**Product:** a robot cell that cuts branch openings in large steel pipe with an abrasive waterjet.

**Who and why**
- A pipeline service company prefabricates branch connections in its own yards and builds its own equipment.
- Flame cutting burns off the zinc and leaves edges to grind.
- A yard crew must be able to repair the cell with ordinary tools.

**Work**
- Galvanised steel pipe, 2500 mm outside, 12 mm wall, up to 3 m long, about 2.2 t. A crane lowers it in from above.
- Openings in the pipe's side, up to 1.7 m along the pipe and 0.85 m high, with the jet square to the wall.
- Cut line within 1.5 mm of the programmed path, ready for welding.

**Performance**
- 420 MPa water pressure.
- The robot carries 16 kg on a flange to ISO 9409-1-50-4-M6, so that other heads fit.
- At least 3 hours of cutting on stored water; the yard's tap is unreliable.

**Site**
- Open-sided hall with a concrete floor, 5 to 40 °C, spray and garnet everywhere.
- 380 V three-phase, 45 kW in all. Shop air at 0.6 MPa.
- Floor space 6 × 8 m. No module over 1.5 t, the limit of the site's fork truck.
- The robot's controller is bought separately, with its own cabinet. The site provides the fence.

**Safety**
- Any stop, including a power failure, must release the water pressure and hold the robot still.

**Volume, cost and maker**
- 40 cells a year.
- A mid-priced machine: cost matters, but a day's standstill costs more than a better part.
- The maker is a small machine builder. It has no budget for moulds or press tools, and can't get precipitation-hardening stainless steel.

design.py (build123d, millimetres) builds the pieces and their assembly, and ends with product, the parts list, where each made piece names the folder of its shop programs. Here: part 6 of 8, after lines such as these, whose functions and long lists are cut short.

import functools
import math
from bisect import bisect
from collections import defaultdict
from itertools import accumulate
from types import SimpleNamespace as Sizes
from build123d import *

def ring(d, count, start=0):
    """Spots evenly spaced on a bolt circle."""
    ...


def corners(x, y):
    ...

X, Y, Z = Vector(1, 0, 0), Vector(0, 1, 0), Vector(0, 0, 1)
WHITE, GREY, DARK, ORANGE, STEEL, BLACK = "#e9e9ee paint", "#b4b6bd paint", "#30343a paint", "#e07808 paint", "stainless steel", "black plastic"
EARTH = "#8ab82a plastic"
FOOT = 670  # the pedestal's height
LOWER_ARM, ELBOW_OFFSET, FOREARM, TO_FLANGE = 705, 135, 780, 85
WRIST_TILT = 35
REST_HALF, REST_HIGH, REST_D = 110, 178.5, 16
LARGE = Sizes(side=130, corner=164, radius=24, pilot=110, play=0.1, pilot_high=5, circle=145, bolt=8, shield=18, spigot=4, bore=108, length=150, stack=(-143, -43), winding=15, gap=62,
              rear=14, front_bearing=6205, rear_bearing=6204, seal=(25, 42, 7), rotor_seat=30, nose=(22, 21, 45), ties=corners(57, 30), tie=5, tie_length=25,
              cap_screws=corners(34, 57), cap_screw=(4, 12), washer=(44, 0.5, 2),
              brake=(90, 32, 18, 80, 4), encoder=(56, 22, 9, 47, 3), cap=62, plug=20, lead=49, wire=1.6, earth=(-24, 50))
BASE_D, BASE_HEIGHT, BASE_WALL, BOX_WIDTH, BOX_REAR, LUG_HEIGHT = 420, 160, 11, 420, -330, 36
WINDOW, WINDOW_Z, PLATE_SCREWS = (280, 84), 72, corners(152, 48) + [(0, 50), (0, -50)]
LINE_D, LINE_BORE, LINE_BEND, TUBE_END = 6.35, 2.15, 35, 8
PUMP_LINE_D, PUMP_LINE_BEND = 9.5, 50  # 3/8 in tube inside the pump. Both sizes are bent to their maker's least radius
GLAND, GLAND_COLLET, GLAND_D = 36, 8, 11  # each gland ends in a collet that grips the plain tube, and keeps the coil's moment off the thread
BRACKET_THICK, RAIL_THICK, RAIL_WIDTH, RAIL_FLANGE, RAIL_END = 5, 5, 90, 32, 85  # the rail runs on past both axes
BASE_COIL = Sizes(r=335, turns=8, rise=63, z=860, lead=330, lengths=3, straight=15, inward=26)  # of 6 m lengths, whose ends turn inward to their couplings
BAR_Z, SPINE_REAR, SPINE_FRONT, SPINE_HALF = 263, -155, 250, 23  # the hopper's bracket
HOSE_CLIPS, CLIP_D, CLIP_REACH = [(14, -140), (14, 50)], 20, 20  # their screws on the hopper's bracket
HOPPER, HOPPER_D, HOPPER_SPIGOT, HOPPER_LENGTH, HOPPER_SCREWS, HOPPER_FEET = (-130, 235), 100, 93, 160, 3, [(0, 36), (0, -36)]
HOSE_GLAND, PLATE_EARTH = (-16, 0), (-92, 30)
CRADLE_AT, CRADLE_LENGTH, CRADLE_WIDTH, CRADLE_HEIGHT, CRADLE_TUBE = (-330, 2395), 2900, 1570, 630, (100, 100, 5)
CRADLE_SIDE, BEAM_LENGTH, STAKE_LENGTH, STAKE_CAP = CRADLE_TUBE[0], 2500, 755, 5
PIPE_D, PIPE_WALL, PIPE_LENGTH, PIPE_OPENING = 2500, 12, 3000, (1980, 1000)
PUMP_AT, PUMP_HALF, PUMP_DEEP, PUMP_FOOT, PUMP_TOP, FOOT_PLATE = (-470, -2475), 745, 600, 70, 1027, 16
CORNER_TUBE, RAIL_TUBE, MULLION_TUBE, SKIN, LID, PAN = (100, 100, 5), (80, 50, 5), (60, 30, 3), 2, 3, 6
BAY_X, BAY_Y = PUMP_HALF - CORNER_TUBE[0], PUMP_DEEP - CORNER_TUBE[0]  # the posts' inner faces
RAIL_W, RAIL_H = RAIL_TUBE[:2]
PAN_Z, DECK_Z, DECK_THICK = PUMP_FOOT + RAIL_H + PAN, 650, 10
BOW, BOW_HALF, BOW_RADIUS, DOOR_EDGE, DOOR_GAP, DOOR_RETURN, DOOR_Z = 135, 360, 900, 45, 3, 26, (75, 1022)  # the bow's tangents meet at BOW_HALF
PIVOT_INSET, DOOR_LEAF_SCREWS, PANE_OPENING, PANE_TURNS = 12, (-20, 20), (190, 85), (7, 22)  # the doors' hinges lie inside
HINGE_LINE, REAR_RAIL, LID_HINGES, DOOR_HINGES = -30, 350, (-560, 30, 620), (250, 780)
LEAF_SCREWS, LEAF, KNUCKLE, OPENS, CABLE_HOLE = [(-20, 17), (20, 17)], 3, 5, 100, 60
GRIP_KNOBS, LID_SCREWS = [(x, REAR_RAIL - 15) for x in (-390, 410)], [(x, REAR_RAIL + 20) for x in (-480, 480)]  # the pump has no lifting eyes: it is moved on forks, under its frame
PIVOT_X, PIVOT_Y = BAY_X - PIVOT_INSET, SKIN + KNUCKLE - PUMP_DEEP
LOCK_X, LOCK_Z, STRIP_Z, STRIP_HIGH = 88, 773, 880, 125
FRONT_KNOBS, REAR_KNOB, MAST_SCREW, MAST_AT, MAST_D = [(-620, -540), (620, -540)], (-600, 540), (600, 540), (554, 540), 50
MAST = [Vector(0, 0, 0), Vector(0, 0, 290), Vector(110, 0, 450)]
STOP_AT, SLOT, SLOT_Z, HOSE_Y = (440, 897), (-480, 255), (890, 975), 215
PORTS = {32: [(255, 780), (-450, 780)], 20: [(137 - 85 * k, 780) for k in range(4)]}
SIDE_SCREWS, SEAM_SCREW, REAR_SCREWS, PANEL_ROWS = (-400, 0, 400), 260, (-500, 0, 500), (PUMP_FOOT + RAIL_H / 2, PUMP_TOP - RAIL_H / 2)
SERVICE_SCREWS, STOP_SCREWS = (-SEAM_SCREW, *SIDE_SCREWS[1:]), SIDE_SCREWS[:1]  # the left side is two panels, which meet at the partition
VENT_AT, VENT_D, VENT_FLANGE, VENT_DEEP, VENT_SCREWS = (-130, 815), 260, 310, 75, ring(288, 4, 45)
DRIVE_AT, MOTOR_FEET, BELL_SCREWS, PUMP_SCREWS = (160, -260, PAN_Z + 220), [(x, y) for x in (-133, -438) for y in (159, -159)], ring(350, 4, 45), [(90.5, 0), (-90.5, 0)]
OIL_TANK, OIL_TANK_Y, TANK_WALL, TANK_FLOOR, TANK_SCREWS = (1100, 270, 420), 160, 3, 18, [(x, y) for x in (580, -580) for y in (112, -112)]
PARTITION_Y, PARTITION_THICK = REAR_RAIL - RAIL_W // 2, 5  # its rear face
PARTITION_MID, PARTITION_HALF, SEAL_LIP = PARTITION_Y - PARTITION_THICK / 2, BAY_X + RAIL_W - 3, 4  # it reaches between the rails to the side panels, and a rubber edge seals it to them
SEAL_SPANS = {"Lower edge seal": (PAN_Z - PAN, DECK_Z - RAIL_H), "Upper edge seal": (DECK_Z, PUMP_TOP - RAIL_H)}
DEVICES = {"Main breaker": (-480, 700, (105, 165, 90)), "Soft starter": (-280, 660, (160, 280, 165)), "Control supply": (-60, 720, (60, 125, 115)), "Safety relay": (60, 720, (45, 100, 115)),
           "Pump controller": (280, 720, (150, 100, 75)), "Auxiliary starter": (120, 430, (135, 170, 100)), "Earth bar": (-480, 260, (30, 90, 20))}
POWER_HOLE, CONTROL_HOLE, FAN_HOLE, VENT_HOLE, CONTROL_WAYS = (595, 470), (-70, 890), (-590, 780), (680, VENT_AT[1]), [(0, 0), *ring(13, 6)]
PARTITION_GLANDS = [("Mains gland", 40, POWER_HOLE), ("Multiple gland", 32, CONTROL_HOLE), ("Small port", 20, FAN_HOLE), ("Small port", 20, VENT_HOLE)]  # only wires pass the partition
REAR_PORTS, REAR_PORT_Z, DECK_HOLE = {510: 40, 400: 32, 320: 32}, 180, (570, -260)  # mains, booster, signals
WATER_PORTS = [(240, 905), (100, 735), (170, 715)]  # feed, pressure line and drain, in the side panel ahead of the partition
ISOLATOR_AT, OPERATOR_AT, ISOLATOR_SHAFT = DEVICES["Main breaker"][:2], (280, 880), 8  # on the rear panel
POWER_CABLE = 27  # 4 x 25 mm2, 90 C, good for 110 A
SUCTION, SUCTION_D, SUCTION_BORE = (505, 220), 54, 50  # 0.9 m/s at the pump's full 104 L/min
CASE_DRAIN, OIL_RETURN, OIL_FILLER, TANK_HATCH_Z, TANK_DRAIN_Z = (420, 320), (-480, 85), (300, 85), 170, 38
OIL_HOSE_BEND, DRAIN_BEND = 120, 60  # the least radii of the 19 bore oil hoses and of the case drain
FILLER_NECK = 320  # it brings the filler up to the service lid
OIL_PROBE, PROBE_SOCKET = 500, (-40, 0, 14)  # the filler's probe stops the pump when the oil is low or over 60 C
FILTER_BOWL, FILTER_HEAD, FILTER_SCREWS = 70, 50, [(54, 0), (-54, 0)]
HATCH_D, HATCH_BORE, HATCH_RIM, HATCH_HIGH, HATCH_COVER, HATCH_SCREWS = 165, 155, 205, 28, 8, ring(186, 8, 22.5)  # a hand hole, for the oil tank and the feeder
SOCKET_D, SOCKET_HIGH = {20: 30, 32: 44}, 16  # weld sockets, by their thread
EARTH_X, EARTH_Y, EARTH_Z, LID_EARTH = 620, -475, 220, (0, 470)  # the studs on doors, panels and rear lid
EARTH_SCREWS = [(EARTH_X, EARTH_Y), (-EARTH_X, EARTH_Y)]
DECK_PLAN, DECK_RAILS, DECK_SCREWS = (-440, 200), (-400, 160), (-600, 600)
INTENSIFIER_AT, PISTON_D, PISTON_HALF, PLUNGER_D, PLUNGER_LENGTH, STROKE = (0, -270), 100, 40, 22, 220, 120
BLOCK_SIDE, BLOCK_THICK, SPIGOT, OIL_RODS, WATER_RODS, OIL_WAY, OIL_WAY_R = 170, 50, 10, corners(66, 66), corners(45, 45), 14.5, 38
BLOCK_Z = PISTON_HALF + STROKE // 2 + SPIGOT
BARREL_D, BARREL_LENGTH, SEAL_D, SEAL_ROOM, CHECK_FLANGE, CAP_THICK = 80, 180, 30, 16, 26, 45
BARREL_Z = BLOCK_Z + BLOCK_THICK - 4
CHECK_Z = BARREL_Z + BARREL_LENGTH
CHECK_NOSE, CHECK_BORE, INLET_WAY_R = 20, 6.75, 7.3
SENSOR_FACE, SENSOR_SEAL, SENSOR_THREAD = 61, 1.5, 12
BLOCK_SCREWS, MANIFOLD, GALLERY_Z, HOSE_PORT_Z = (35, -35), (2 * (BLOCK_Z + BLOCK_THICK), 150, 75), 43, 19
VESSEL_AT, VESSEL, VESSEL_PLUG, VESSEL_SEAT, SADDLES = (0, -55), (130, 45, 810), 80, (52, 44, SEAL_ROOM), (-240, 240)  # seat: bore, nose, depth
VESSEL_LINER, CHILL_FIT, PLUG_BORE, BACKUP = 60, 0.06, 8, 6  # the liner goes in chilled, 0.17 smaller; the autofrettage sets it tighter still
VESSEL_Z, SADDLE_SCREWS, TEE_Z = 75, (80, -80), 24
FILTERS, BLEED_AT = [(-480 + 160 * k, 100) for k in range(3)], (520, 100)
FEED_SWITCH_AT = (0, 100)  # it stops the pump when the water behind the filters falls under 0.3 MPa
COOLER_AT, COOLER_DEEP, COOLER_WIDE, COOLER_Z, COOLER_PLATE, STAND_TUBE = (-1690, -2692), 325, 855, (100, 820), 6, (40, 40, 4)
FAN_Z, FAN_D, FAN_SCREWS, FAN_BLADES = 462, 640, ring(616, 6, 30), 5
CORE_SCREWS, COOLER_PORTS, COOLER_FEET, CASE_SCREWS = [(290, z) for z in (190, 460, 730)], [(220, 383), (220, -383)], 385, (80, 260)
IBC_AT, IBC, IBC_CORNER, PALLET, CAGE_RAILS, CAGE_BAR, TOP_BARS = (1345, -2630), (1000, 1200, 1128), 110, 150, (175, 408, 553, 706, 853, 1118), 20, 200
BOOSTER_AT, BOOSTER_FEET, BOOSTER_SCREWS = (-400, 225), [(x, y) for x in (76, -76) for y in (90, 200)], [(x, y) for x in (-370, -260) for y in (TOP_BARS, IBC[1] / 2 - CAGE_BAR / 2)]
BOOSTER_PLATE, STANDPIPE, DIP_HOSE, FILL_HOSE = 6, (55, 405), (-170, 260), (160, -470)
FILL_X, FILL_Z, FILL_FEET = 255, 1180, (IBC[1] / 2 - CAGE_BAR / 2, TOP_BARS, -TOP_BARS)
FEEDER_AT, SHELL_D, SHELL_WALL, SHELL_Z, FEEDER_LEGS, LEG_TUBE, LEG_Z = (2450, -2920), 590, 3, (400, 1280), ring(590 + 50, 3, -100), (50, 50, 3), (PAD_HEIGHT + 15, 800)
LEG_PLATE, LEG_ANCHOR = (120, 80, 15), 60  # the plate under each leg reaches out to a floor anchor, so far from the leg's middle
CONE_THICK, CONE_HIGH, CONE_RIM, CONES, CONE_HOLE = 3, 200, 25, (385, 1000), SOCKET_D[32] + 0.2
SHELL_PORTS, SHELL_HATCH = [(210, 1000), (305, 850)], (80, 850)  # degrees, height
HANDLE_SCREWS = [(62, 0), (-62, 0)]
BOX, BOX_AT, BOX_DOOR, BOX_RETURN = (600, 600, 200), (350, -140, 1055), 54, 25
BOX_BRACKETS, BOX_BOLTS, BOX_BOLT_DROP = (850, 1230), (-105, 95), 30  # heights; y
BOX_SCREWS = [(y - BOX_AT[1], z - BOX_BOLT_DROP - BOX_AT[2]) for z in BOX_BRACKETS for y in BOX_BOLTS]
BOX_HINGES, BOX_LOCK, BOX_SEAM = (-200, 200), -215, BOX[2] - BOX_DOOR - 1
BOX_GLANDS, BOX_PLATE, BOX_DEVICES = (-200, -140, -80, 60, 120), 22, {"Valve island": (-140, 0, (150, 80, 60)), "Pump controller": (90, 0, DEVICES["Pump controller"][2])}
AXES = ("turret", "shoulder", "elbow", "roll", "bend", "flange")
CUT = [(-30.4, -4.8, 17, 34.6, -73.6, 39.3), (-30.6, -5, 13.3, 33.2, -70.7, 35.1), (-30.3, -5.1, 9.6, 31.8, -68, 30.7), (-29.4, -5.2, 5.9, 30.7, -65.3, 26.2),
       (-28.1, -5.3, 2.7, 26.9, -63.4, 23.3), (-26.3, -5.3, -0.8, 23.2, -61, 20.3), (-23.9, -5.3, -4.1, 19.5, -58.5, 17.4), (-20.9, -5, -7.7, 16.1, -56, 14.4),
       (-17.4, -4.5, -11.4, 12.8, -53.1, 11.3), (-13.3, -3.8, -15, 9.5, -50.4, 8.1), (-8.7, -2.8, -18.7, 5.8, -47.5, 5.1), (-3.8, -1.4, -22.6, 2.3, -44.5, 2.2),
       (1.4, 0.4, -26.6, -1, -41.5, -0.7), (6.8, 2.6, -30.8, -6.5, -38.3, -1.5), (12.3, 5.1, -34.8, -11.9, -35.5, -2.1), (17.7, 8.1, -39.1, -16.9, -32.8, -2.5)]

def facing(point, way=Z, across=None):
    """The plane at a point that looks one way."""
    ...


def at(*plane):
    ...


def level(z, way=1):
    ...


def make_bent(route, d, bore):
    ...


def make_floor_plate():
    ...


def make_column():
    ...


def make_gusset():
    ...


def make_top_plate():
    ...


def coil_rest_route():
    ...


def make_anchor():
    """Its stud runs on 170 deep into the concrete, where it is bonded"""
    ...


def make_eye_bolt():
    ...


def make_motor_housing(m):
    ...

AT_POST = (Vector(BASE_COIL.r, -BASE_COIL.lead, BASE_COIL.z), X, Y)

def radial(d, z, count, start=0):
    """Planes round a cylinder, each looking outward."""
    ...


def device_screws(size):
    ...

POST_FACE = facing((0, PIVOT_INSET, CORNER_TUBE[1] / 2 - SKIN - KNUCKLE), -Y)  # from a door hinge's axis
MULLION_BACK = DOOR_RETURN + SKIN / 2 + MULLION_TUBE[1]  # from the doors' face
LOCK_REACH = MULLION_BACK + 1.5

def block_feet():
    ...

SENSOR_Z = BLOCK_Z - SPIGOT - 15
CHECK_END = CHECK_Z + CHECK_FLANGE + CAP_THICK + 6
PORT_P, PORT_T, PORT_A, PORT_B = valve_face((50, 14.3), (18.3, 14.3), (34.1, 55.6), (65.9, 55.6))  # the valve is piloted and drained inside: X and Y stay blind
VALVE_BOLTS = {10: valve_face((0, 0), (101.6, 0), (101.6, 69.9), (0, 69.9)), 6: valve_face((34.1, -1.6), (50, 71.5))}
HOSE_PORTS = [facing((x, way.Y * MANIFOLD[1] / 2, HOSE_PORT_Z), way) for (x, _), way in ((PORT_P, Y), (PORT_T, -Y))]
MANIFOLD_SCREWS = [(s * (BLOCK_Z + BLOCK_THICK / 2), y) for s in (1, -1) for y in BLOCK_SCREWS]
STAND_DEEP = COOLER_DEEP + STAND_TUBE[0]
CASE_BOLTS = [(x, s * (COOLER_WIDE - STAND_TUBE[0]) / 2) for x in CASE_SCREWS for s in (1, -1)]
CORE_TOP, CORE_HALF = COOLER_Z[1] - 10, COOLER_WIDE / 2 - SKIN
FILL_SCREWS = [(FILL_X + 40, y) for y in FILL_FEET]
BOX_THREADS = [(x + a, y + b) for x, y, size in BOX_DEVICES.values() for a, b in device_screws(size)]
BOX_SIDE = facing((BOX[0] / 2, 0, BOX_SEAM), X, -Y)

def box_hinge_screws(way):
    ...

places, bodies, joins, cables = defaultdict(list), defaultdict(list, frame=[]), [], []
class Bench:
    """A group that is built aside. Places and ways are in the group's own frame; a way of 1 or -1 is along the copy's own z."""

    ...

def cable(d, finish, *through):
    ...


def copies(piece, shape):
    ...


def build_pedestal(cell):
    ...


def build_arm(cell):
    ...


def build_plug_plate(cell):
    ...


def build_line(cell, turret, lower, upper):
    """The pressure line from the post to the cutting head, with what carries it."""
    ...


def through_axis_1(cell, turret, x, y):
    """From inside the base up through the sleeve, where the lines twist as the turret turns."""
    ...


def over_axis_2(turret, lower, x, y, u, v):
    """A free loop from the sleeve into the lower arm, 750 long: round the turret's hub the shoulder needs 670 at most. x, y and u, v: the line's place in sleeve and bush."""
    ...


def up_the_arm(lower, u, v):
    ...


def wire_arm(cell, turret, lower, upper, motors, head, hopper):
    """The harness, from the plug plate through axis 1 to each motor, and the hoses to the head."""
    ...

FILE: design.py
def mitred_frame(bench, long, short, length, width, side, z):
    """Welds four mitred tubes into a frame about the bench's origin."""
    ends = [bench.put(long, at((-length / 2, s * (width - side) / 2, z), X, Y * s), Y * s, 20) for s in (1, -1)]
    return ends, [bench.put(short, at((s * (length - side) / 2, -width / 2, z), Y, X * s), X * s, side + 20, join=("weld", *ends)) for s in (1, -1)]


def build_cradle(cell):
    side, cradle = CRADLE_SIDE, cell.inside("cradle", Pos(*CRADLE_AT))
    x, y, z = (CRADLE_LENGTH - side) / 2, (CRADLE_WIDTH - side) / 2, CRADLE_HEIGHT - side / 2
    sills, _ = mitred_frame(cradle, "Sill", "Cross sill", CRADLE_LENGTH, CRADLE_WIDTH, side, side / 2)
    legs = {(u, s): cradle.put("Cradle leg", Pos(u * x, s * y, side), 1, 20, join=("weld", sill)) for s, sill in zip((1, -1), sills) for u in (-1, 0, 1)}
    beams = [cradle.put("Beam", at((u * x, -BEAM_LENGTH / 2, z), Y), Z, 20, join=("weld", legs[u, 1], legs[u, -1])) for u in (-1, 1)]
    chocks = [cradle.put("Chock", at((u * (x - side / 2), 0, CRADLE_HEIGHT), X * -u, Y * -u), 1, 20, join=("weld", beam)) for u, beam in zip((-1, 1), beams)]
    for s in (1, -1):
        cradle.put("Top rail", at((side / 2 - x, s * y, z), X), Z, 120, join=("weld", legs[0, s], *beams))
        for u, beam in zip((-1, 1), beams):
            stake = cradle.put("Stake", place := Pos(u * x, s * (BEAM_LENGTH - side) / 2, CRADLE_HEIGHT), 1, 20, join=("weld", beam))
            cradle.put("Stake cap", place * Pos(0, 0, STAKE_LENGTH), 1, 20, join=("weld", stake))
    cell.take(cradle, Y, 100)
    cell.put("Pipe", Pos(*CRADLE_AT, CRADLE_HEIGHT + PIPE_D / 2), Z, 900, join=("rests", *chocks))

def build_frame(pump):
    frame = pump.inside("pump frame")
    post = {}
    for u, v in corners(1, 1):
        place = Pos(u * (BAY_X + 50), v * (BAY_Y + 50), PUMP_FOOT)
        post[u, v] = frame.put("Corner post", place * Rot(0, 0, -90 * u), 1, 20)
        frame.put("Foot plate", place, -1, 20, join=("weld", post[u, v]))
    low, deck, top = (z - RAIL_H / 2 for z in (PUMP_FOOT + RAIL_H, DECK_Z, PUMP_TOP))
    side_rails = lambda z: [frame.put("Side rail", at((u * (BAY_X + RAIL_W / 2), u * BAY_Y, z), -Y * u, X * u), X * u, 120, join=("weld", post[u, 1], post[u, -1])) for u in (1, -1)]
    sides = {low: side_rails(low)}
    rail = lambda piece, y, z, *ends: frame.put(piece, at((-BAY_X, y, z), X, Y), Z, 80, join=("weld", *ends))
    edge = BAY_Y + RAIL_W / 2
    bearers = [rail("Long rail", y, low, *sides[low]) for y in (DRIVE_AT[1] - 159, DRIVE_AT[1] + 159, OIL_TANK_Y)]
    bearers += [rail("Long rail", v * edge, low, post[1, v], post[-1, v]) for v in (1, -1)]
    pan = frame.put("Floor pan", way=Z, travel=950, join=("weld", *bearers))
    partition = frame.put("Partition", way=Z, travel=950, join=("weld", pan, *sides[low]))
    sides.update({z: side_rails(z) for z in (deck, top)})
    for y in (159, -159):
        frame.put("Motor beam", Pos(DRIVE_AT[0], DRIVE_AT[1] + y, PAN_Z), 1, 30, join=("weld", pan))
    frame.several("Earth screw", level(PAN_Z), EARTH_SCREWS, 20)
    for y in DECK_RAILS:
        rail("Long rail", y, deck, *sides[deck])
    _, front = (rail(piece, v * edge, top, post[1, v], post[-1, v]) for piece, v in (("Long rail", 1), ("Lid rail", -1)))
    _, rear_rail = (rail("Lid rail", y, top, *sides[top]) for y in (HINGE_LINE, REAR_RAIL))
    joins.extend([partition, other, "weld"] for other in (*sides[deck], *sides[top], rear_rail))
    y = -PUMP_DEEP - BOW + MULLION_BACK
    mullion = frame.put("Mullion", Pos(0, y - MULLION_TUBE[1] / 2, PAN_Z), 1, 30, join=("weld", pan))
    frame.put("Mullion tie", at((0, y, PUMP_TOP - MULLION_TUBE[1] / 2), Y), Z, 50, join=("weld", mullion, front))
    frame.feet("Pump foot", 16, corners(BAY_X + 50, BAY_Y + 50), PUMP_FOOT - FOOT_PLATE)
    pump.take(frame)


def build_oil_supply(pump):
    drive = pump.inside("oil pump", at(DRIVE_AT, X, Y))
    _, rotor = drive.unit({"Pump motor": None, "Pump motor rotor": "pump drive"}, Location())
    drive.put("Jaw coupling", way=1, travel=80, on="pump drive", join=("press", rotor))  # both hubs are keyed
    drive.put("Bell housing", way=1, travel=200)
    drive.screws(16, 40, level(22), BELL_SCREWS, kind="Bolt")
    drive.unit({"Oil pump": None, "Oil pump shaft": "pump drive"}, Location(), 1, 80)
    drive.screws(16, 40, level(224), PUMP_SCREWS, kind="Bolt")
    pump.take(drive, path=[Z * 3, X * 1500])
    for x, y in MOTOR_FEET:
        pump.put("Bolt M16x40", Pos(DRIVE_AT[0] + x, DRIVE_AT[1] + y, PAN_Z + 45), path=[Z * 48, Y * y * 0.28, X * 1500])
    tank = pump.inside("oil tank", Pos(0, OIL_TANK_Y, PAN_Z))
    trough = tank.put("Tank trough")
    ends = [tank.put("Tank end", Rot(0, 0, turn), way, 20, join=("weld", trough)) for turn, way in ((0, X), (180, -X))]
    tank.put("Suction pipe", Pos(SUCTION[0], 0, 0), Y, 70, join=("weld", trough))
    tank.put("Tank baffle", at((0, 0, TANK_FLOOR + TANK_WALL), X), Y, 280, join=("weld", trough))
    top, cover = tank.inside("tank top"), facing((*OIL_RETURN, OIL_TANK[2]))
    lid = top.put("Tank top")
    top.press_nuts(lid, facing(cover.origin - Z * TANK_WALL, -Z), FILTER_SCREWS)
    tank.take(top, Z, 440)
    joins.extend([lid, other, "weld"] for other in (trough, *ends))
    tank.put("Large weld socket", filler := Pos(*OIL_FILLER, OIL_TANK[2]), 1, 25, join=("weld", lid))
    sockets = [("Large weld socket", trough, facing((CASE_DRAIN[0], -OIL_TANK[1] / 2, CASE_DRAIN[1]), -Y), "Large port")]
    for end, way in zip(ends, (X, -X)):
        wall = way * (OIL_TANK[0] / 2 + TANK_WALL)
        sockets += [("Weld socket", end, facing(wall + Z * TANK_DRAIN_Z, way), "Drain plug"), ("Hatch neck", end, facing(wall + Z * TANK_HATCH_Z, way), "Hatch cap")]
    for socket, sheet, face, _ in sockets:
        tank.put(socket, face.location, 1, 25, join=("weld", sheet))
    for socket, _, face, piece in sockets:  # once the tank is welded, and cleaned through its hand holes
        tank.put(piece, face.offset(SOCKET_HIGH * (socket != "Hatch neck")).location, 1, 30)
        if socket == "Hatch neck":
            tank.screws(8, 20, face.offset(HATCH_HIGH + HATCH_COVER), HATCH_SCREWS)
    tank.put("Return filter", cover.location, 1, 340)
    tank.screws(5, 12, cover.offset(6), FILTER_SCREWS)
    pump.take(tank, X, 1400)
    pump.screws(6, 12, facing((0, OIL_TANK_Y, PAN_Z + TANK_WALL)), TANK_SCREWS, kind="Button screw")
    for piece, z, travel in (("Filler neck", 0, 30), ("Filler breather", FILLER_NECK, OIL_PROBE + 20)):
        pump.put(piece, filler * Pos(0, OIL_TANK_Y, PAN_Z + SOCKET_HIGH + z), 1, travel)


def build_intensifier(deck):
    unit = deck.inside("intensifier", at((*INTENSIFIER_AT, DECK_THICK + BLOCK_SIDE / 2), -X, -Y))
    halves = [unit.fitter(unit.origin * Rot(0, turn, 0), "frame") for turn in (0, 180)]
    unit.put("Oil cylinder")
    piston = unit.inside("piston", moves_with="piston")
    piston.put("Piston")
    piston.put("Piston seal", in_place="opened")
    for turn in (0, 180):
        piston.put("Guide band", Rot(0, turn, 0), in_place="opened")
        piston.put("Plunger", Rot(0, turn, 0), 1, 35)
    unit.take(piston, Z, 380)
    for k, half in enumerate(halves):
        end = half.inside(f"end block {k + 1}")
        end.put("End block")
        end.put("Spigot O-ring", Pos(0, 0, BLOCK_Z - 5), in_place="opened")
        seals = end.inside(f"seal housing {k + 1}")
        housing = seals.put("Seal housing")
        seals.put("Guide sleeve", way=-1, travel=30, join=("press", housing))
        seals.put("Rod seal", Pos(0, 0, BLOCK_Z + 14), -1, 15)
        seals.put("Housing O-ring", Pos(0, 0, BLOCK_Z + 21), in_place="opened")
        end.take(seals, Z, 45)
        half.take(end, Z, 160)
        face = facing(X * SENSOR_FACE * (-1) ** k + Z * SENSOR_Z, X * (-1) ** k)
        half.put("Bonded seal", face.location, 1, 25)
        half.put("Stroke sensor", face.offset(SENSOR_SEAL).location, 1, 25)
    unit.several("Oil tie rod", level(-BLOCK_Z - BLOCK_THICK - 20), OIL_RODS, 380)
    for k, half in enumerate(halves):
        half.several("Nut M16", level(BLOCK_Z + BLOCK_THICK), OIL_RODS, 25)
        half.several("Water tie rod", level(BLOCK_Z + BLOCK_THICK - 30), WATER_RODS, 40)
        barrel = half.inside(f"water cylinder {k + 1}")
        jacket = barrel.put("Water cylinder")
        barrel.put("Cylinder liner", way=1, travel=BARREL_LENGTH + 10, join=("press", jacket))
        for face in (level(BARREL_Z, -1), level(CHECK_Z)):
            barrel.put("Pressure seal", face.offset(-SEAL_ROOM).location, 1, 25)
            barrel.put("Backup ring", face.offset(-BACKUP).location, 1, 15)
        half.take(barrel, Z, 290)
        check = half.inside(f"check body {k + 1}")
        check.put("Check body")
        check.put("Inlet check valve", at((0, 0, CHECK_Z - CHECK_NOSE), -Z), 1, 15)
        half.take(check, Z, 130)
        half.put("End cap", way=1, travel=90)
        half.several("Nut M20", level(CHECK_Z + CHECK_FLANGE + CAP_THICK), WATER_RODS, 35)
        half.put("Outlet check valve", Pos(0, 0, CHECK_END), 1, 35)
        half.put("Feed adapter", at((BARREL_D / 2, 0, CHECK_Z + CHECK_FLANGE / 2), X), 1, 25)
    deck.take(unit, Z, 20)
    deck.screws(12, 25, level(0, -1), [(x, -y) for x, y in block_feet()])
    manifold = deck.inside("manifold", Pos(*INTENSIFIER_AT, DECK_THICK + BLOCK_SIDE))
    manifold.put("Manifold")
    manifold.several("Port O-ring", level(0.9), [(s * (BLOCK_Z + BLOCK_THICK / 2), 0) for s in (1, -1)], 10, way=-1)
    for way, face in zip((X, -X), HOSE_PORTS):
        manifold.put("Port plug", at(way * MANIFOLD[0] / 2 + Z * GALLERY_Z, way), 1, 20)
        manifold.put("Hose adapter", face.location, 1, 20)
    deck.take(manifold, Z, 20)
    deck.screws(10, 90, facing((*INTENSIFIER_AT, DECK_THICK + BLOCK_SIDE + MANIFOLD[2])), MANIFOLD_SCREWS)
    return unit


def build_deck(pump):
    deck = pump.inside("deck", Pos(0, 0, DECK_Z))
    sheet = deck.put("Deck")
    deck.put("Cable bush", Pos(*DECK_HOLE, DECK_THICK), 1, 15, join=("press", sheet))
    intensifier = build_intensifier(deck)
    vessel = deck.inside("attenuator", Pos(*VESSEL_AT, DECK_THICK))
    tube = vessel.put("Attenuator", along := at((0, 0, VESSEL_Z), X))
    vessel.put("Attenuator liner", along, 1, VESSEL[2], join=("press", tube))
    for way, x, adapter in zip((-X, X), SADDLES, ("Line tee", "Line adapter")):  # both checks feed the tee; the far end is the outlet
        mouth = facing(way * VESSEL[2] / 2 + Z * VESSEL_Z, way, Z)
        vessel.put("Saddle clamp", Pos(x, 0, 0), way, 180, join=("clamp", tube))  # it comes in two halves
        vessel.put("Plug seal", mouth.offset(-VESSEL_PLUG - BACKUP - 10).location, 1, 105)
        vessel.put("Plug backup ring", mouth.offset(-VESSEL_PLUG - BACKUP).location, 1, 95)
        vessel.put("Attenuator plug", mouth.location, 1, 105)
        vessel.put(adapter, mouth.offset(20).location, 1, 35)
    deck.take(vessel, Z, 200)
    deck.screws(10, 160, facing((*VESSEL_AT, DECK_THICK + 2 * VESSEL_Z)), [(x, y) for x in SADDLES for y in SADDLE_SCREWS])
    for piece, spots in (("Water filter", FILTERS), ("Feed switch", [FEED_SWITCH_AT]), ("Bleed valve", [BLEED_AT])):
        deck.several(piece, level(DECK_THICK), spots, 30)
        deck.screws(6, 16, level(DECK_THICK + 6), [(x + a, y) for x, y in spots for a in (64, -64)])
    pump.take(deck, path=[Z * 15, X * 1500])
    pump.screws(5, 16, level(DECK_Z + DECK_THICK), [(x, y) for x in DECK_SCREWS for y in DECK_RAILS])
    face = facing((*INTENSIFIER_AT, DECK_Z + DECK_THICK + BLOCK_SIDE + MANIFOLD[2]))
    pump.put("Reversing valve", face.location, 1, 130)
    for size, length, body_high in ((10, 60, 45), (6, 65, 55)):
        pump.screws(size, length, face.offset(body_high), VALVE_BOLTS[size])
    return intensifier


def hang(bench, place, moving, length):
    """A torque hinge with its screws; the place is on its axis."""
    bench.unit({"Hinge leaf": None, "Hinge flap": moving}, place, 1, 20)
    face = Plane(place).offset(LEAF - KNUCKLE)
    bench.screws(5, length[0], face, LEAF_SCREWS, kind="Button screw")
    bench.screws(5, length[1], face, [(a, -b) for a, b in LEAF_SCREWS], moving, "Button screw")


def build_skin(pump):
    back = facing((0, PARTITION_Y, 0), Y, -X)
    for piece, size, (x, z) in PARTITION_GLANDS:
        pump.through_wall(piece, size, back.location * Pos(-x, z), PARTITION_THICK)
    for piece in SEAL_SPANS:
        for way in (X, -X):
            pump.put(piece, at(way * PARTITION_HALF + Y * PARTITION_MID, Z, way), way, 20, join=("glue", "Partition-1"))
    for piece, (x, z, size) in DEVICES.items():
        pump.put(piece, back.location * Pos(x, z), 1, 300)
        pump.screws(5, 12, back.offset(4), [(x + a, z + b) for a, b in device_screws(size)])
    lid, top = pump.inside("rear lid"), level(PUMP_TOP + LID)
    sheet = lid.put("Rear lid")
    mast = lid.put("Mast", foot := Pos(*MAST_AT, PUMP_TOP + LID), 1, 20, join=("weld", sheet))
    lid.put("Mast plug", foot * at(MAST[2], (MAST[2] - MAST[1]).normalized(), Y), 1, 20, join=("press", mast))
    lid.put("Earth stud", at((*LID_EARTH, PUMP_TOP), -Z), 1, 20, join=("weld", sheet))
    pump.take(lid, Z, 70)
    pump.several("Clamping knob", top, [REAR_KNOB], 20)
    pump.screws(5, 8, top, [MAST_SCREW, *LID_SCREWS], kind="Button screw")
    pump.put("Hinge strip", way=Z, travel=20)
    for piece, way, reach, screws, earth in (("Service panel", -X, BAY_X, SERVICE_SCREWS, -EARTH_Y), ("Stop panel", -X, BAY_X, STOP_SCREWS, *STOP_SCREWS), ("Side panel", X, BAY_X, SIDE_SCREWS, EARTH_Y),
                                             ("Rear panel", Y, BAY_Y, REAR_SCREWS, 0)):
        face = Plane(way * (reach + RAIL_W), Z.cross(way), way)
        wall = pump.inside(piece.lower(), face.location)
        sheet = wall.put(piece)
        wall.put("Earth stud", at((earth, EARTH_Z, 0), -Z), 1, 20, join=("weld", sheet))
        if piece == "Stop panel":
            wall.unit({"Stop housing": None, "Stop button": None}, place := Pos(-STOP_AT[0], STOP_AT[1], SKIN), 1, 25)
            wall.put("Panel nut M22", place * at((0, 0, -SKIN), -Z), 1, 20)
        elif piece == "Service panel":
            wall.put("Side window", Pos(0, 0, SKIN), 1, 10, join=("glue", sheet))
            for (size, spots), port in zip(PORTS.items(), ("Large port", "Small port")):
                for y, z in spots:
                    wall.through_wall(port, size, Pos(-y, z, SKIN), SKIN)
        elif piece == "Side panel":
            for spot in WATER_PORTS:
                wall.through_wall("Small port", 20, Pos(*spot, SKIN), SKIN)
            wall.press_nuts(sheet, facing((*VENT_AT, 0), -Z), VENT_SCREWS)
            wall.unit({"Cabinet fan": None, "Cabinet impeller": "cabinet fan"}, Pos(*VENT_AT, SKIN), 1, VENT_DEEP + 10)
            wall.screws(5, 8, facing((*VENT_AT, SKIN + 3)), VENT_SCREWS, kind="Button screw")
        else:
            for x, size in REAR_PORTS.items():
                wall.through_wall("Mains gland" if size == 40 else "Large port", size, Pos(-x, REAR_PORT_Z, SKIN), SKIN)
            for control, spot in (("Isolator handle", ISOLATOR_AT), ("Operator panel", OPERATOR_AT)):
                wall.through_wall(control, 22, Pos(*spot, SKIN), SKIN)
        pump.take(wall, way, 220)
        pump.screws(5, 8, face.offset(SKIN), [(x, y) for x in screws for y in PANEL_ROWS], kind="Button screw")
    for side, name in ((-1, "left"), (1, "right")):
        door = pump.inside(name + " door", moves_with=name + " door")
        sheet = door.put(f"{name.title()} door")
        door.put("Earth stud", at((side * EARTH_X, SKIN - PUMP_DEEP, 2 * EARTH_Z), Y), 1, 20, join=("weld", sheet))
        pivots = [at((side * PIVOT_X, PIVOT_Y, z), Y, Z * side) for z in DOOR_HINGES]
        for pivot in pivots:
            _, flap = door.unit({"Door leaf": "frame", "Door flap": None}, pivot, 1, 20)
            joins.append([flap, sheet, "weld"])
        door.put("Window", Pos(0, 0, STRIP_Z + STRIP_HIGH / 2) * Rot(0, 90 + 90 * side, 0), -Y, 20, join=("glue", sheet))
        place = at((side * LOCK_X, -PUMP_DEEP - BOW, LOCK_Z), -Y, X * -side)
        door.unit({"Lock body": None, "Lock cam": name + " lock"}, place, 1, 70)
        door.put("Panel nut M20", place * at((0, 0, -SKIN), -Z), 1, 70)
        pump.take(door, -Y, 90)
        for piece, spot in (("Lock tongue", place), ("Button screw M5x8", place * at((0, 0, -LOCK_REACH - 3), -Z))):
            pump.put(piece, spot, on=name + " lock", path=[Y * 15, X * side * 40, Z * 350])
        for pivot in pivots:
            pump.screws(5, 8, Plane(pivot * POST_FACE.offset(LEAF).location), [(a, 0) for a in DOOR_LEAF_SCREWS], kind="Button screw")
    lid = pump.inside("front lid", moves_with="lid")
    sheet = lid.put("Front lid")
    lid.press_nuts(sheet, level(PUMP_TOP, -1), [(x, -y) for x, y in FRONT_KNOBS])
    lid.press_nuts(sheet, facing((0, HINGE_LINE, PUMP_TOP), -Z), [(x + a, b) for x in LID_HINGES for a, b in LEAF_SCREWS])
    pump.take(lid, Z, 20)
    pump.several("Clamping knob", top, FRONT_KNOBS, 20, "lid")
    for x in LID_HINGES:
        hang(pump, Pos(x, HINGE_LINE, PUMP_TOP + LID + KNUCKLE), "lid", (12, 8))
    pump.put("Service lid", way=Z, travel=20)
    pump.several("Grip knob", top, GRIP_KNOBS, 20)


def build_pump(cell):
    pump = cell.inside("pump", Pos(*PUMP_AT))
    build_frame(pump)
    build_oil_supply(pump)
    intensifier = build_deck(pump)
    build_skin(pump)
    cell.take(pump, Z, 50)
    return pump, intensifier


def build_cooler(cell):
    cooler, side = cell.inside("cooler", Pos(*COOLER_AT)), STAND_TUBE[0]
    x, y, z = (STAND_DEEP - side) / 2, (COOLER_WIDE - side) / 2, COOLER_Z[0] - side / 2
    sides = [cooler.put("Stand side", at((STAND_DEEP / 2 + s * x, s * -COOLER_WIDE / 2, z), Y * s, X * s), X * s, 20) for s in (1, -1)]
    for s in (1, -1):
        end = cooler.put("Stand end", at((0, s * y, z), X, Y * s), Y * s, 60, join=("weld", *sides))
        cooler.put("Stand upright", Pos(STAND_DEEP - side / 2, s * y, COOLER_Z[0]), 1, 20, join=("weld", end, sides[0]))
    feet = [(STAND_DEEP / 2 + u, v) for u, v in corners(x, COOLER_FEET)]
    for spot in feet:
        cooler.put("Stand pad", Pos(*spot, COOLER_Z[0] - side), -1, 20, join=("weld", sides[spot[0] < STAND_DEEP / 2]))
    cooler.feet("Cooler foot", 10, feet, COOLER_Z[0] - side - 10)
    case = cooler.inside("cooler case")
    wrapper = case.put("Cooler case")
    case.press_nuts(wrapper, facing((SKIN, 0, FAN_Z), X), FAN_SCREWS)
    case.put("Cooler bottom", Pos(0, 0, COOLER_Z[0]), -1, 20, join=("weld", wrapper))
    case.put("Cooler top", Pos(0, 0, COOLER_Z[1] - COOLER_PLATE), 1, 20, join=("weld", wrapper))
    case.put("Cooler core", way=X, travel=170)
    for way in (Y, -Y):
        case.screws(6, 12, Plane(way * COOLER_WIDE / 2, X, way), [(a, -b * way.Y) for a, b in CORE_SCREWS], kind="Button screw")
    case.several("Hose adapter", level(CORE_TOP), COOLER_PORTS, 30)
    case.unit({"Fan guard": None, "Impeller": "fan"}, front := at((0, 0, FAN_Z), -X), 1, 60)
    case.screws(5, 8, Plane(front).offset(3), FAN_SCREWS, kind="Button screw")
    cooler.take(case, -X, 400)
    cooler.screws(5, 45, level(COOLER_Z[0] - side, -1), CASE_BOLTS)
    cell.take(cooler, -X, 100)
    return cooler


def build_container(cell):
    ibc = cell.inside("water container", Pos(*IBC_AT))
    ibc.unit(dict.fromkeys(("Pallet", "Bottle", "Cage", "Filler cap", "Drain valve", "Drain handle")), Location())
    ibc.put("Booster plate", Pos(0, 0, IBC[2]), 1, 20)
    ibc.screws(6, 16, level(IBC[2] + BOOSTER_PLATE), BOOSTER_SCREWS)  # into rivet nuts, set in the cage's bars
    booster = ibc.put("Booster pump", place := Pos(*BOOSTER_AT, IBC[2] + BOOSTER_PLATE), 1, 20)
    ibc.screws(6, 12, Plane(place).offset(6), BOOSTER_FEET, kind="Button screw")
    ibc.put("Standpipe", place, 1, 40, join=("crimp", booster))
    pipe = ibc.put("Fill pipe", place := Pos(FILL_X, 0, FILL_Z), 1, 20)
    valve = ibc.put("Fill valve", place, -Y, 30, join=("glue", pipe))
    ibc.put("Inlet filter", place, -Y, 30, join=("glue", valve))
    ibc.screws(6, 16, level(IBC[2] + 6), FILL_SCREWS)
    cell.take(ibc, -Y, 100)
    return ibc


def build_feeder(cell):
    feeder = cell.inside("feeder", Pos(*FEEDER_AT))
    shell = feeder.put("Feeder shell", Pos(0, 0, SHELL_Z[0]))
    for z, name, way, travel in zip(CONES, ("lower cone", "upper cone"), (-Z, Z), (280, 380)):
        cone = feeder.inside(name, Pos(0, 0, z))
        joins.append([sheet := cone.put("Cone"), shell, "weld"])
        cone.put("Large weld socket", at((0, 0, -CONE_THICK), -Z), 1, 15, join=("weld", sheet))
        feeder.take(cone, way, travel)
    hatch, = radial(SHELL_D, SHELL_HATCH[1], 1, SHELL_HATCH[0])
    feeder.put("Hatch neck", hatch.location, 1, 30, join=("weld", shell))
    for z in BOX_BRACKETS:
        feeder.put("Box bracket", Pos(0, 0, z), X, 40, join=("weld", shell))
    for x, y in FEEDER_LEGS:
        place = at((x, y, LEG_Z[0]), Z, Vector(x, y).normalized())
        leg = feeder.put("Feeder leg", place, Vector(x, y).normalized(), 20, join=("weld", shell))
        feeder.put("Leg plate", place, -1, 20, join=("weld", leg))
    for (angle, z), parts in zip(SHELL_PORTS, (("Relief valve", "Relief lever"), ("Air regulator",))):
        face, = radial(SHELL_D, z, 1, angle)
        feeder.put("Weld socket", face.location, 1, 15, join=("weld", shell))
        feeder.unit(dict.fromkeys(parts), face.offset(SOCKET_HIGH).location, 1, 25)
    # Both wear valves screw into their sockets after welding and painting, the filling valve by way of the hand hole
    outlet, filling = (z - CONE_THICK - SOCKET_HIGH for z in CONES)
    feeder.put("Outlet valve", at((0, 0, outlet), -Z), 1, 25)
    feeder.put("Filling valve", at((0, 0, filling), -Z), path=[Z * (SHELL_HATCH[1] + 51 - filling), hatch.z_dir * 400])
    feeder.put("Hatch cap", hatch.location, 1, 30)
    feeder.screws(8, 20, hatch.offset(HATCH_HIGH + HATCH_COVER), HATCH_SCREWS)
    sieve = feeder.inside("sieve", Pos(0, 0, CONES[1] + CONE_HIGH + CONE_RIM))
    joins.append([rim := sieve.put("Sieve"), "Cone-2", "rests"])
    sieve.put("Sieve mesh", way=1, travel=10, join=("glue", rim))
    feeder.take(sieve, Z, 120)
    lid = feeder.inside("feeder lid", at((0, 0, SHELL_Z[1]), -Z, Y))
    joins.append([lid.put("Feeder lid"), shell, "rests"])
    lid.put("Lid handle", at((0, 0, -1.2), -Z), 1, 20)
    lid.screws(6, 12, level(0), HANDLE_SCREWS, kind="Button screw")
    feeder.take(lid, Z, 40)
    box = build_control_box(feeder)
    floor, spots = facing((*FEEDER_AT, 0)), ring(SHELL_D + LEG_TUBE[0] + 2 * LEG_ANCHOR, len(FEEDER_LEGS), -100)
    cell.several("Anchor", floor, spots, 80)
    cell.take(feeder, Z, 80)
    for spot in spots:
        cell.put("Nut M20", floor.location * Pos(*spot, LEG_Z[0]), path=[Z * 40, Vector(spot) / 2])
    return feeder, box


def build_control_box(feeder):
    box = feeder.inside("control box", place := at(BOX_AT, X))
    wrap = box.put("Control box")
    box.press_nuts(wrap, facing(BOX_SIDE.offset(-SKIN).origin, -X), box_hinge_screws(1))
    hat = box.inside("box plate")
    joins.append([sheet := hat.put("Box plate"), wrap, "weld"])
    hat.press_nuts(sheet, level(BOX_PLATE - SKIN, -1), [(x, -y) for x, y in BOX_THREADS])
    box.take(hat, Z, 160)
    for piece, y, way in (("Box roof", BOX[1] / 2, Y), ("Box floor", SKIN - BOX[1] / 2, -Y)):
        box.put(piece, at(Y * y, -Y), way, 20, join=("weld", wrap))
    for piece, (x, y, _) in BOX_DEVICES.items():
        box.put(piece, Pos(x, y, BOX_PLATE), 1, 200)
    box.screws(5, 12, level(BOX_PLATE + 4), BOX_THREADS)
    for x in BOX_GLANDS:
        box.through_wall("Small port", 20, at((x, -BOX[1] / 2, 90), -Y), SKIN)
    feeder.take(box, X, 50)
    box = feeder.fitter(feeder.origin * place, "frame")
    box.screws(6, 12, level(SKIN), BOX_SCREWS, kind="Button screw")
    door = box.inside("box door", moves_with="box door")
    door.press_nuts(door.put("Box door"), facing(BOX_SIDE.offset(-SKIN).origin, -X), box_hinge_screws(-1))
    door.unit({"Lock body": None, "Lock cam": "box lock"}, lock := at((BOX_LOCK, 0, BOX[2]), Z, -X), 1, 70)
    door.put("Panel nut M20", lock * at((0, 0, -SKIN), -Z), 1, 70)
    door.put("Lock tongue", lock, -1, 15, "box lock")
    door.put("Button screw M5x8", lock * at((0, 0, -LOCK_REACH - 3), -Z), 1, 15, "box lock")
    box.take(door, path=[box.way(X) * 25, box.way(Z) * 90])
    for y in BOX_HINGES:
        hang(box, BOX_SIDE.location * Pos(y, 0, KNUCKLE), "box door", (8, 8))
    return box


def move(seconds, angles=(), **more):
    return {"move": {**dict(zip(AXES, angles)), **more}, "seconds": seconds}


def cutting(k):
    """One stretch of the cut, with a third of a stroke of the intensifier."""
    return {**move(0.24, CUT[k], piston=abs(k % 6 - 3) * STROKE / 3 - STROKE / 2, **dict.fromkeys(("pump drive", "fan", "cabinet fan"), 170 * k)), "steady": True}

def connect(cell, turret, lower, upper, hopper, pump, cooler, ibc, feeder, box):
    """Hoses and cables inside the pump and between the modules, which lie behind the cabinet."""
    black, grey, blue = "black rubber", "grey rubber", "blue rubber"
    bay, side, deck, slot = PARTITION_Y + 40, -BAY_X - RAIL_W - SKIN, DECK_Z + DECK_THICK, sum(SLOT_Z) / 2
    (mains, booster, signal), (feed, line, drain) = REAR_PORTS, WATER_PORTS
    axis, manifold, vessel = Vector(*INTENSIFIER_AT, deck + BLOCK_SIDE / 2), Vector(*INTENSIFIER_AT, deck + BLOCK_SIDE), Vector(*VESSEL_AT, deck + VESSEL_Z)
    solenoids = [manifold + (x, PORT_P[1] / 2, MANIFOLD[2] + 63) for x in (-88, 88)]
    switch, probe = Vector(*FEED_SWITCH_AT, deck), Vector(*OIL_FILLER, OIL_TANK[2] + SOCKET_HIGH + FILLER_NECK) + (0, OIL_TANK_Y, PAN_Z) + PROBE_SOCKET
    bleed, filters = Vector(*BLEED_AT, vessel.Z), [Vector(*spot, deck + 245) for spot in FILTERS]
    local = lambda bench, *spot: bench.point(*spot) - pump.point(0, 0, 0)

    def terminal(name, way, x=0, rise=70):
        """A terminal on top of a device or under it, and the corner that its wire leaves by."""
        u, z, size = DEVICES[name]
        return [Vector(x - u, bay, z + way * (size[1] / 2 + k * rise)) for k in (0, 1)]

    def lay(d, finish, *corners):
        cable(d, finish, *pump.run(*corners, bend=max(25, 3.5 * d)))

    # Mains and controls
    lay(POWER_CABLE, black, (mains, 1100, 14), (mains, 900, 14), (mains, 730, REAR_PORT_Z), (mains, bay, REAR_PORT_Z), terminal("Main breaker", -1, 30)[0])
    for x in (-20, 0, 20):  # three cores of 25 mm2
        lay(10, black, *terminal("Main breaker", 1, x, 100 + x), *terminal("Soft starter", 1, 30 - x, 82 + x)[::-1])
    lay(6, black, *terminal("Main breaker", 1, -35, 160), *terminal("Control supply", 1, 0, 160)[::-1])
    lay(POWER_CABLE, black, *terminal("Soft starter", -1, 30, 210), (410, bay + 190, 310), (POWER_HOLE[0], bay + 190, POWER_HOLE[1]), (POWER_HOLE[0], -70, POWER_HOLE[1]), (380, -120, 570), (240, -220, 570),
        (DRIVE_AT[0] - 130, -220, 570))
    lay(5, grey, *terminal("Control supply", -1, -15, 60), *terminal("Safety relay", -1, 0, 72)[::-1])
    lay(5, grey, *terminal("Control supply", -1, 15, 90), *terminal("Pump controller", -1, 40, 102)[::-1])
    lay(5, grey, *terminal("Safety relay", 1, 10, 80), *terminal("Soft starter", 1, -40, 50)[::-1])
    lay(5, grey, *terminal("Safety relay", -1, -15, 50), (-75, 480, 620), (signal - 6, 480, REAR_PORT_Z + 60), (signal - 6, 520, REAR_PORT_Z), (signal - 6, 720, REAR_PORT_Z), (signal - 6, 850, 3), (signal - 6, 1100, 3))
    lay(6, grey, *terminal("Pump controller", -1, -60, 330), (signal - 1, 500, REAR_PORT_Z - 6), (signal - 1, 720, REAR_PORT_Z - 6), (signal - 20, 850, 3), (signal - 20, 1100, 3))
    screen = Vector(-OPERATOR_AT[0], BAY_Y + RAIL_W + SKIN - 14, OPERATOR_AT[1])
    lay(5, grey, *terminal("Pump controller", 1, -55, 110), screen - Y * 60, screen)
    lay(5, grey, *terminal("Pump controller", -1, 10, 110), (-270, 490, 560), (250, 490, 460), *terminal("Soft starter", -1, -30, 60)[::-1])
    lay(5, grey, *terminal("Pump controller", -1, 25, 80), *terminal("Auxiliary starter", 1, -25, 75)[::-1])
    lay(6, black, *terminal("Main breaker", 1, 35, 195), (515, 400, 960), (130, 400, 960), (130, 400, 580), *terminal("Auxiliary starter", 1, 25, 65)[::-1])
    lay(5, grey, *terminal("Safety relay", 1, -10, 60), (-60, STOP_AT[0], 830), (-500, *STOP_AT), (side + 14, *STOP_AT))
    ends = [[(-60, 0, 920), (solenoids[1].X + 80, -20, 960), solenoids[1] + X * 80, solenoids[1]], [(BLEED_AT[0], 180, 890), bleed + Z * 170, bleed + Z * 85],
            [(120, 180, probe.Z), probe - X * 70, probe], [(-85, 0, 900), solenoids[0] - X * 80, solenoids[0]],
            *([(-60, 0, 900), (s * 260, -120, 880), (s * 260, -420, 880), (s * SENSOR_Z, -440, axis.Z + 50), (s * SENSOR_Z, -440, axis.Z), axis + (s * SENSOR_Z, -104.5, 0)] for s in (-1, 1)),
            [switch + Z * 190, switch + Z * 90]]
    for k, end in enumerate(ends):
        x, z, _ = Vector(CONTROL_HOLE) + CONTROL_WAYS[k]
        lay(5, grey, *terminal("Pump controller", 1, 15 * k - 35, 100), (x, bay + 70, z), (x, 180, z), *end)
    lay(7, black, *terminal("Auxiliary starter", -1, 0, 40), (200, 420, 305), (620, 420, 380), (620, 420, VENT_HOLE[1]), (VENT_HOLE[0], 400, VENT_HOLE[1]), (VENT_HOLE[0], VENT_AT[0] + VENT_D / 2, VENT_HOLE[1]))
    lay(7, black, *terminal("Auxiliary starter", -1, -45, 60), (FAN_HOLE[0], 400, 285), (FAN_HOLE[0], 400, FAN_HOLE[1]), (FAN_HOLE[0], *PORTS[20][0]), (-800, *PORTS[20][0]), (-800, PORTS[20][0][0], 30),
        local(cooler, 200, 0, 30), local(cooler, -30, 0, 30), local(cooler, -30, 0, FAN_Z - FAN_D / 2 + 25))
    gland = IBC[2] + BOOSTER_PLATE + 168
    lay(8, black, *terminal("Auxiliary starter", -1, 45, 60), (booster - 160, 420, 260), (booster, 450, REAR_PORT_Z), (booster, 680, REAR_PORT_Z), (booster, 740, 10), (700, 740, 10), local(ibc, -420, 640, 10),
        local(ibc, -420, 640, gland), local(ibc, BOOSTER_AT[0], 540, gland), local(ibc, BOOSTER_AT[0], BOOSTER_AT[1] + 180, gland))
    # Protective earth: from the mains cable to the earth bar on the welded frame, and from there to each door and panel and to the rear lid
    bar = Vector(-DEVICES["Earth bar"][0], PARTITION_Y + 20, DEVICES["Earth bar"][1])
    lay(10, EARTH, (mains, bay + 100, REAR_PORT_Z + 12), (mains - 30, bay + 50, bar.Z - 12), bar + (0, 45, -12), bar - Z * 12)
    rear = Vector(0, BAY_Y + RAIL_W - 15, EARTH_Z)
    lay(4, EARTH, bar + Z * 12, bar + (0, 50, 12), (60, 470, EARTH_Z), rear - Y * 45, rear)
    lay(4, EARTH, bar + Z * 24, bar + (0, 70, 24), (300, -STOP_SCREWS[0], EARTH_Z), (side + SKIN + 15, -STOP_SCREWS[0], EARTH_Z))
    lay(4, EARTH, rear, rear + (0, -45, 45), (LID_EARTH[0], 520, 800), (*LID_EARTH, 900), (*LID_EARTH, PUMP_TOP - 15))
    for s, door in ((-1, "left door"), (1, "right door")):
        stud = Vector(s * EARTH_X, EARTH_Y, PAN_Z + 8)
        lay(4, EARTH, stud, (stud.X, EARTH_Y, EARTH_Z), (-s * (side + SKIN + 15), EARTH_Y, EARTH_Z))
        cable(4, EARTH, pump.via(stud, (-s, 0, 2)), pump.via((s * (EARTH_X - 60), -500, 1.5 * EARTH_Z), Z), pump.via((stud.X, SKIN + 15 - PUMP_DEEP, 2 * EARTH_Z), -Y, door))
    # Oil: tank, 50 bore hose, pump, 19 bore hoses to manifold, cooler and return filter; the pump's case drains by a hose of its own
    front = OIL_TANK_Y - OIL_TANK[1] / 2
    lay(64, black, (SUCTION[0], front - 50, PAN_Z + SUCTION[1]), (SUCTION[0], DRIVE_AT[1] + 140, DRIVE_AT[2]))
    x, z = CASE_DRAIN[0], PAN_Z + CASE_DRAIN[1]
    cable(18, black, *pump.bent(DRAIN_BEND, (x, DRIVE_AT[1], DRIVE_AT[2] + 95), (x, DRIVE_AT[1], z + 120), (x, -90, z), (x, front - SOCKET_HIGH - 32, z)))
    pressure, back = (manifold + face.offset(40).origin for face in HOSE_PORTS)
    cable(30, black, pump.via(Vector(DRIVE_AT) + (380, 0, 140), Z), *pump.bent(OIL_HOSE_BEND, (*DECK_HOLE, 630), (*DECK_HOLE, 930), (300, -10, 930), (pressure.X, -10, pressure.Z), pressure))
    near, far = (local(cooler, *port, CORE_TOP + 40) for port in COOLER_PORTS[::-1])
    cable(26, black, *pump.bent(OIL_HOSE_BEND, back, back - Y * 170, (-560, SLOT[0] + 40, slot), (side - 55, SLOT[0] + 40, slot), near + Z * 200, near))
    x, y = OIL_RETURN[0], OIL_TANK_Y + OIL_RETURN[1]
    cable(26, black, *pump.bent(OIL_HOSE_BEND, far, far + Z * 200, (side - 40, HOSE_Y, slot), (side + 60, HOSE_Y, slot), (x, y, slot), (x, y, PAN_Z + OIL_TANK[2] + FILTER_HEAD)))
    # Water: tap, strainer, container, booster, filters, both ends of the intensifier, attenuator, bleed valve with its drain, arm
    cable(12, "clear", *ibc.run((FILL_X, 1000, 6), (FILL_X, 680, 6), (FILL_X, 680, FILL_Z), (FILL_X, 620, FILL_Z), bend=40))
    cable(12, "clear", *ibc.run((FILL_X, -490, FILL_Z), (FILL_X, -580, FILL_Z), (FILL_HOSE[0], -580, FILL_Z), (*FILL_HOSE, FILL_Z), (*FILL_HOSE, IBC[2] - 100), bend=40))
    inlet = IBC[2] + BOOSTER_PLATE + 90
    cable(20, blue, *ibc.run((*DIP_HOSE, PALLET + 60), (*DIP_HOSE, inlet), (BOOSTER_AT[0] + 100, BOOSTER_AT[1], inlet), bend=70))
    outlet = local(ibc, BOOSTER_AT[0] + STANDPIPE[0], BOOSTER_AT[1] + STANDPIPE[1], IBC[2] + BOOSTER_PLATE - 30)
    lay(11, blue, outlet, (outlet.X, outlet.Y, 10), (1200, 560, 10), (90 - side, feed[0], 10), (90 - side, *feed), (560, *feed), (420, 285, 945), (-300, 285, 945), filters[0] + Y * 95, filters[0] + Y * 55)
    for a, b in zip(filters, filters[1:]):
        lay(11, blue, a + X * 55, b - X * 55)
    for s in (1, -1):
        inlet = axis + (s * (CHECK_Z + CHECK_FLANGE / 2), s * (BARREL_D / 2 + 40), 0)
        lay(10, blue, filters[2] + (12 * s, -55, 0), filters[2] + (12 * s, -120, 0), *[(inlet.X, -130, 900)] * (s < 0), inlet + (0, s * 60, 160), inlet + Y * s * 60, inlet)
    lay(6, blue, filters[2] - Y * 55, filters[2] - Y * 95, filters[2] - (0, 95, 75), switch + (0, -60, 170), switch + (0, -60, 40), switch + (0, -18, 40))
    mouth = VESSEL[2] / 2 + 20
    tee = vessel - X * (mouth + TEE_Z)
    for way in ((axis - X * (CHECK_END + 36), axis - X * 540, vessel - X * 540, tee - X * (TEE_Z + 6)),
                (axis + X * (CHECK_END + 36), axis + X * 505, vessel + (505, 0, 100), tee + Z * 100, tee + Z * 31),
                (vessel + X * (mouth + 22), vessel + X * bleed.X, bleed - Y * 32)):
        cable(PUMP_LINE_D, STEEL, *pump.bent(PUMP_LINE_BEND, *way))
    cable(10, blue, *pump.bent(35, (bleed.X, bleed.Y + 30, drain[1]), (bleed.X, *drain), (130 - side, *drain), (130 - side, drain[0], 5), (130 - side, 1100, 5)))
    post = lambda *spot: local(cell, *spot)
    cable(LINE_D, STEEL, *pump.bent(LINE_BEND, bleed + X * 32, (post(430, 0, 0).X, *line), (post(430, 0, 0).X, line[0], 20), post(430, -420, 20),
                                    post(430, -BASE_COIL.lead, 200), post(430, -BASE_COIL.lead, BASE_COIL.z), post(*AT_POST[0] + X * GLAND)))
    # Garnet, and the air that drives it
    regulator, = radial(SHELL_D + 2 * (16 + 46), SHELL_PORTS[1][1] - 50, 1, SHELL_PORTS[1][0])

    def from_box(k, device, drop):
        """Corners from a device in the control box out through a gland, and so far down."""
        x, (_, y, size) = BOX_GLANDS[k], BOX_DEVICES[device]
        return [box.point(x, *spot) for spot in ((y - size[1] / 2, 45), (-130, 45), (-220, 90), (-BOX[1] / 2 - drop, 90))]

    def to_hopper(d, finish, start, by, in_sleeve, in_bush, *end):
        """Along the floor, in through the plug plate, and with the harness through axis 1 and the lower arm; then in a loop behind the elbow to the clips on the hopper's bracket."""
        x, z, clips = HOSE_GLAND[0] + by[0], FOOT + WINDOW_Z + by[1], BAR_Z + BRACKET_THICK + CLIP_D / 2 + 3 + by[1]
        cable(d, finish, *cell.run(*start, (2100 + 3 * by[1], -1800 + 3 * by[1], 10), (x, -1600 + 3 * by[1], 10), (x, -470 - by[1], 10), (x, -470 - by[1], z), (x, BOX_REAR + 30, z)),
              *through_axis_1(cell, turret, *in_sleeve), *over_axis_2(turret, lower, *in_sleeve, *in_bush), *up_the_arm(lower, *in_bush),
              upper.via((by[0], -272 - by[1], -150), Z), upper.via((by[0], -272 - by[1], 190), Z),
              *(upper.via((u - CLIP_REACH + by[0], v + 10 * s, clips), Y) for (u, v), s in zip(HOSE_CLIPS, (-1, 1))), *end)

    floor, inlet, pinch = BOX_AT[2] - BOX[1] / 2 - 10, feeder.point(regulator.origin), feeder.point(70, 0, CONES[0] - CONE_THICK - SOCKET_HIGH - 90)
    cable(8, blue, *cell.run(inlet, inlet - Z * 140, (inlet.X + 200, inlet.Y, 10), feeder.point(420, 700, 10), bend=30))
    shop_air, (y, z) = local(feeder, 420, 700, 10), PORTS[20][1]  # a branch runs behind the modules to the bleed valve's pilot
    lay(6, blue, shop_air, (2500, 780, 4), (side - 55, 780, 4), (side - 55, y, 4), (side - 55, y, z), (-620, y, z), (-580, 30, 845), (440, 30, 845), bleed + (-80, 0, 70), bleed + (-35, 0, 70))
    cable(8, blue, *cell.run(*from_box(0, "Valve island", 95), inlet + (12, 0, -140), inlet + X * 12, bend=30))
    cable(6, "clear", *cell.run(*from_box(1, "Valve island", 460), pinch + X * 100, pinch, bend=30))
    lay(7, grey, *terminal("Pump controller", -1, -40, 300), (signal + 3, 480, REAR_PORT_Z), (signal + 3, 700, REAR_PORT_Z), (signal + 3, 860, 10), local(feeder, 460, 700, 10),
        *(spot - pump.point(0, 0, 0) for spot in from_box(4, "Pump controller", floor)[::-1]))
    cable(5, grey, *box.run((60, 50, 45), (60, 110, 45), (-110, 110, 45), (-110, 40, 45), bend=25))
    outlet = feeder.point(0, 0, CONES[0] - CONE_THICK - SOCKET_HIGH - 200)
    to_hopper(12, "clear", [outlet, outlet - Z * (outlet.Z - 10)], (-3.5, 0), (-2, 17), (3, 11), hopper.via((40, -110, 120), (-0.5, 0, 1)), hopper.via((0, -22, 39 + HOPPER_LENGTH), Y))
    under = lambda y: [hopper.via((60, y - 140, 30), -X), hopper.via((y, -110, -5), (-0.3, 0.5, -1)), hopper.via((0, -20, -40 + y), Y)]
    to_hopper(6, "clear", [*from_box(2, "Valve island", floor), feeder.point(440, 500, 10)], (5.5, 3), (0, 4), (3, -9), *under(0))
    to_hopper(5, grey, [*from_box(3, "Pump controller", floor), feeder.point(450, 500, 10)], (5.5, -3), (5, -19), (-4, -13), *under(-10))
    cable(4, grey, hopper.via((-20, 0, -30), -X), hopper.via((-80, 0, 20), Z), hopper.via((-66, 0, HOPPER_LENGTH), Z), hopper.via((-40, 0, 39 + HOPPER_LENGTH), X), hopper.via((-22, 0, 39 + HOPPER_LENGTH), X))


if __name__ == "__main__":
    cell = Bench("cell")
    build_pedestal(cell)
    turret, lower, upper, motors = build_arm(cell)
    wrist = upper.point(0, FOREARM, ELBOW_OFFSET)
    nose = Y.rotate(Axis.X, -WRIST_TILT)
    build_plug_plate(cell)
    head, hopper = build_line(cell, turret, lower, upper)
    wire_arm(cell, turret, lower, upper, motors, head, hopper)
    build_cradle(cell)
    pump, intensifier = build_pump(cell)
    cooler, container = build_cooler(cell), build_container(cell)
    feeder, control_box = build_feeder(cell)
    connect(cell, turret, lower, upper, hopper, pump, cooler, container, feeder, control_box)

    assembly = Compound(children=[
        *copies("Floor plate", make_floor_plate()),  # Floor plate
        *copies("Column", make_column()),  # Column
        *copies("Gusset", make_gusset()),  # Gusset
        *copies("Top plate", make_top_plate()),  # Top plate
        *copies("Coil rest", make_bent(coil_rest_route(), REST_D, REST_D - 4)),  # Coil rest
        *copies("Anchor", make_anchor()),  # Anchor
        *copies("Eye bolt", make_eye_bolt()),  # Eye bolt
        *copies("Large motor housing", make_motor_housing(LARGE)),  # Large motor housing
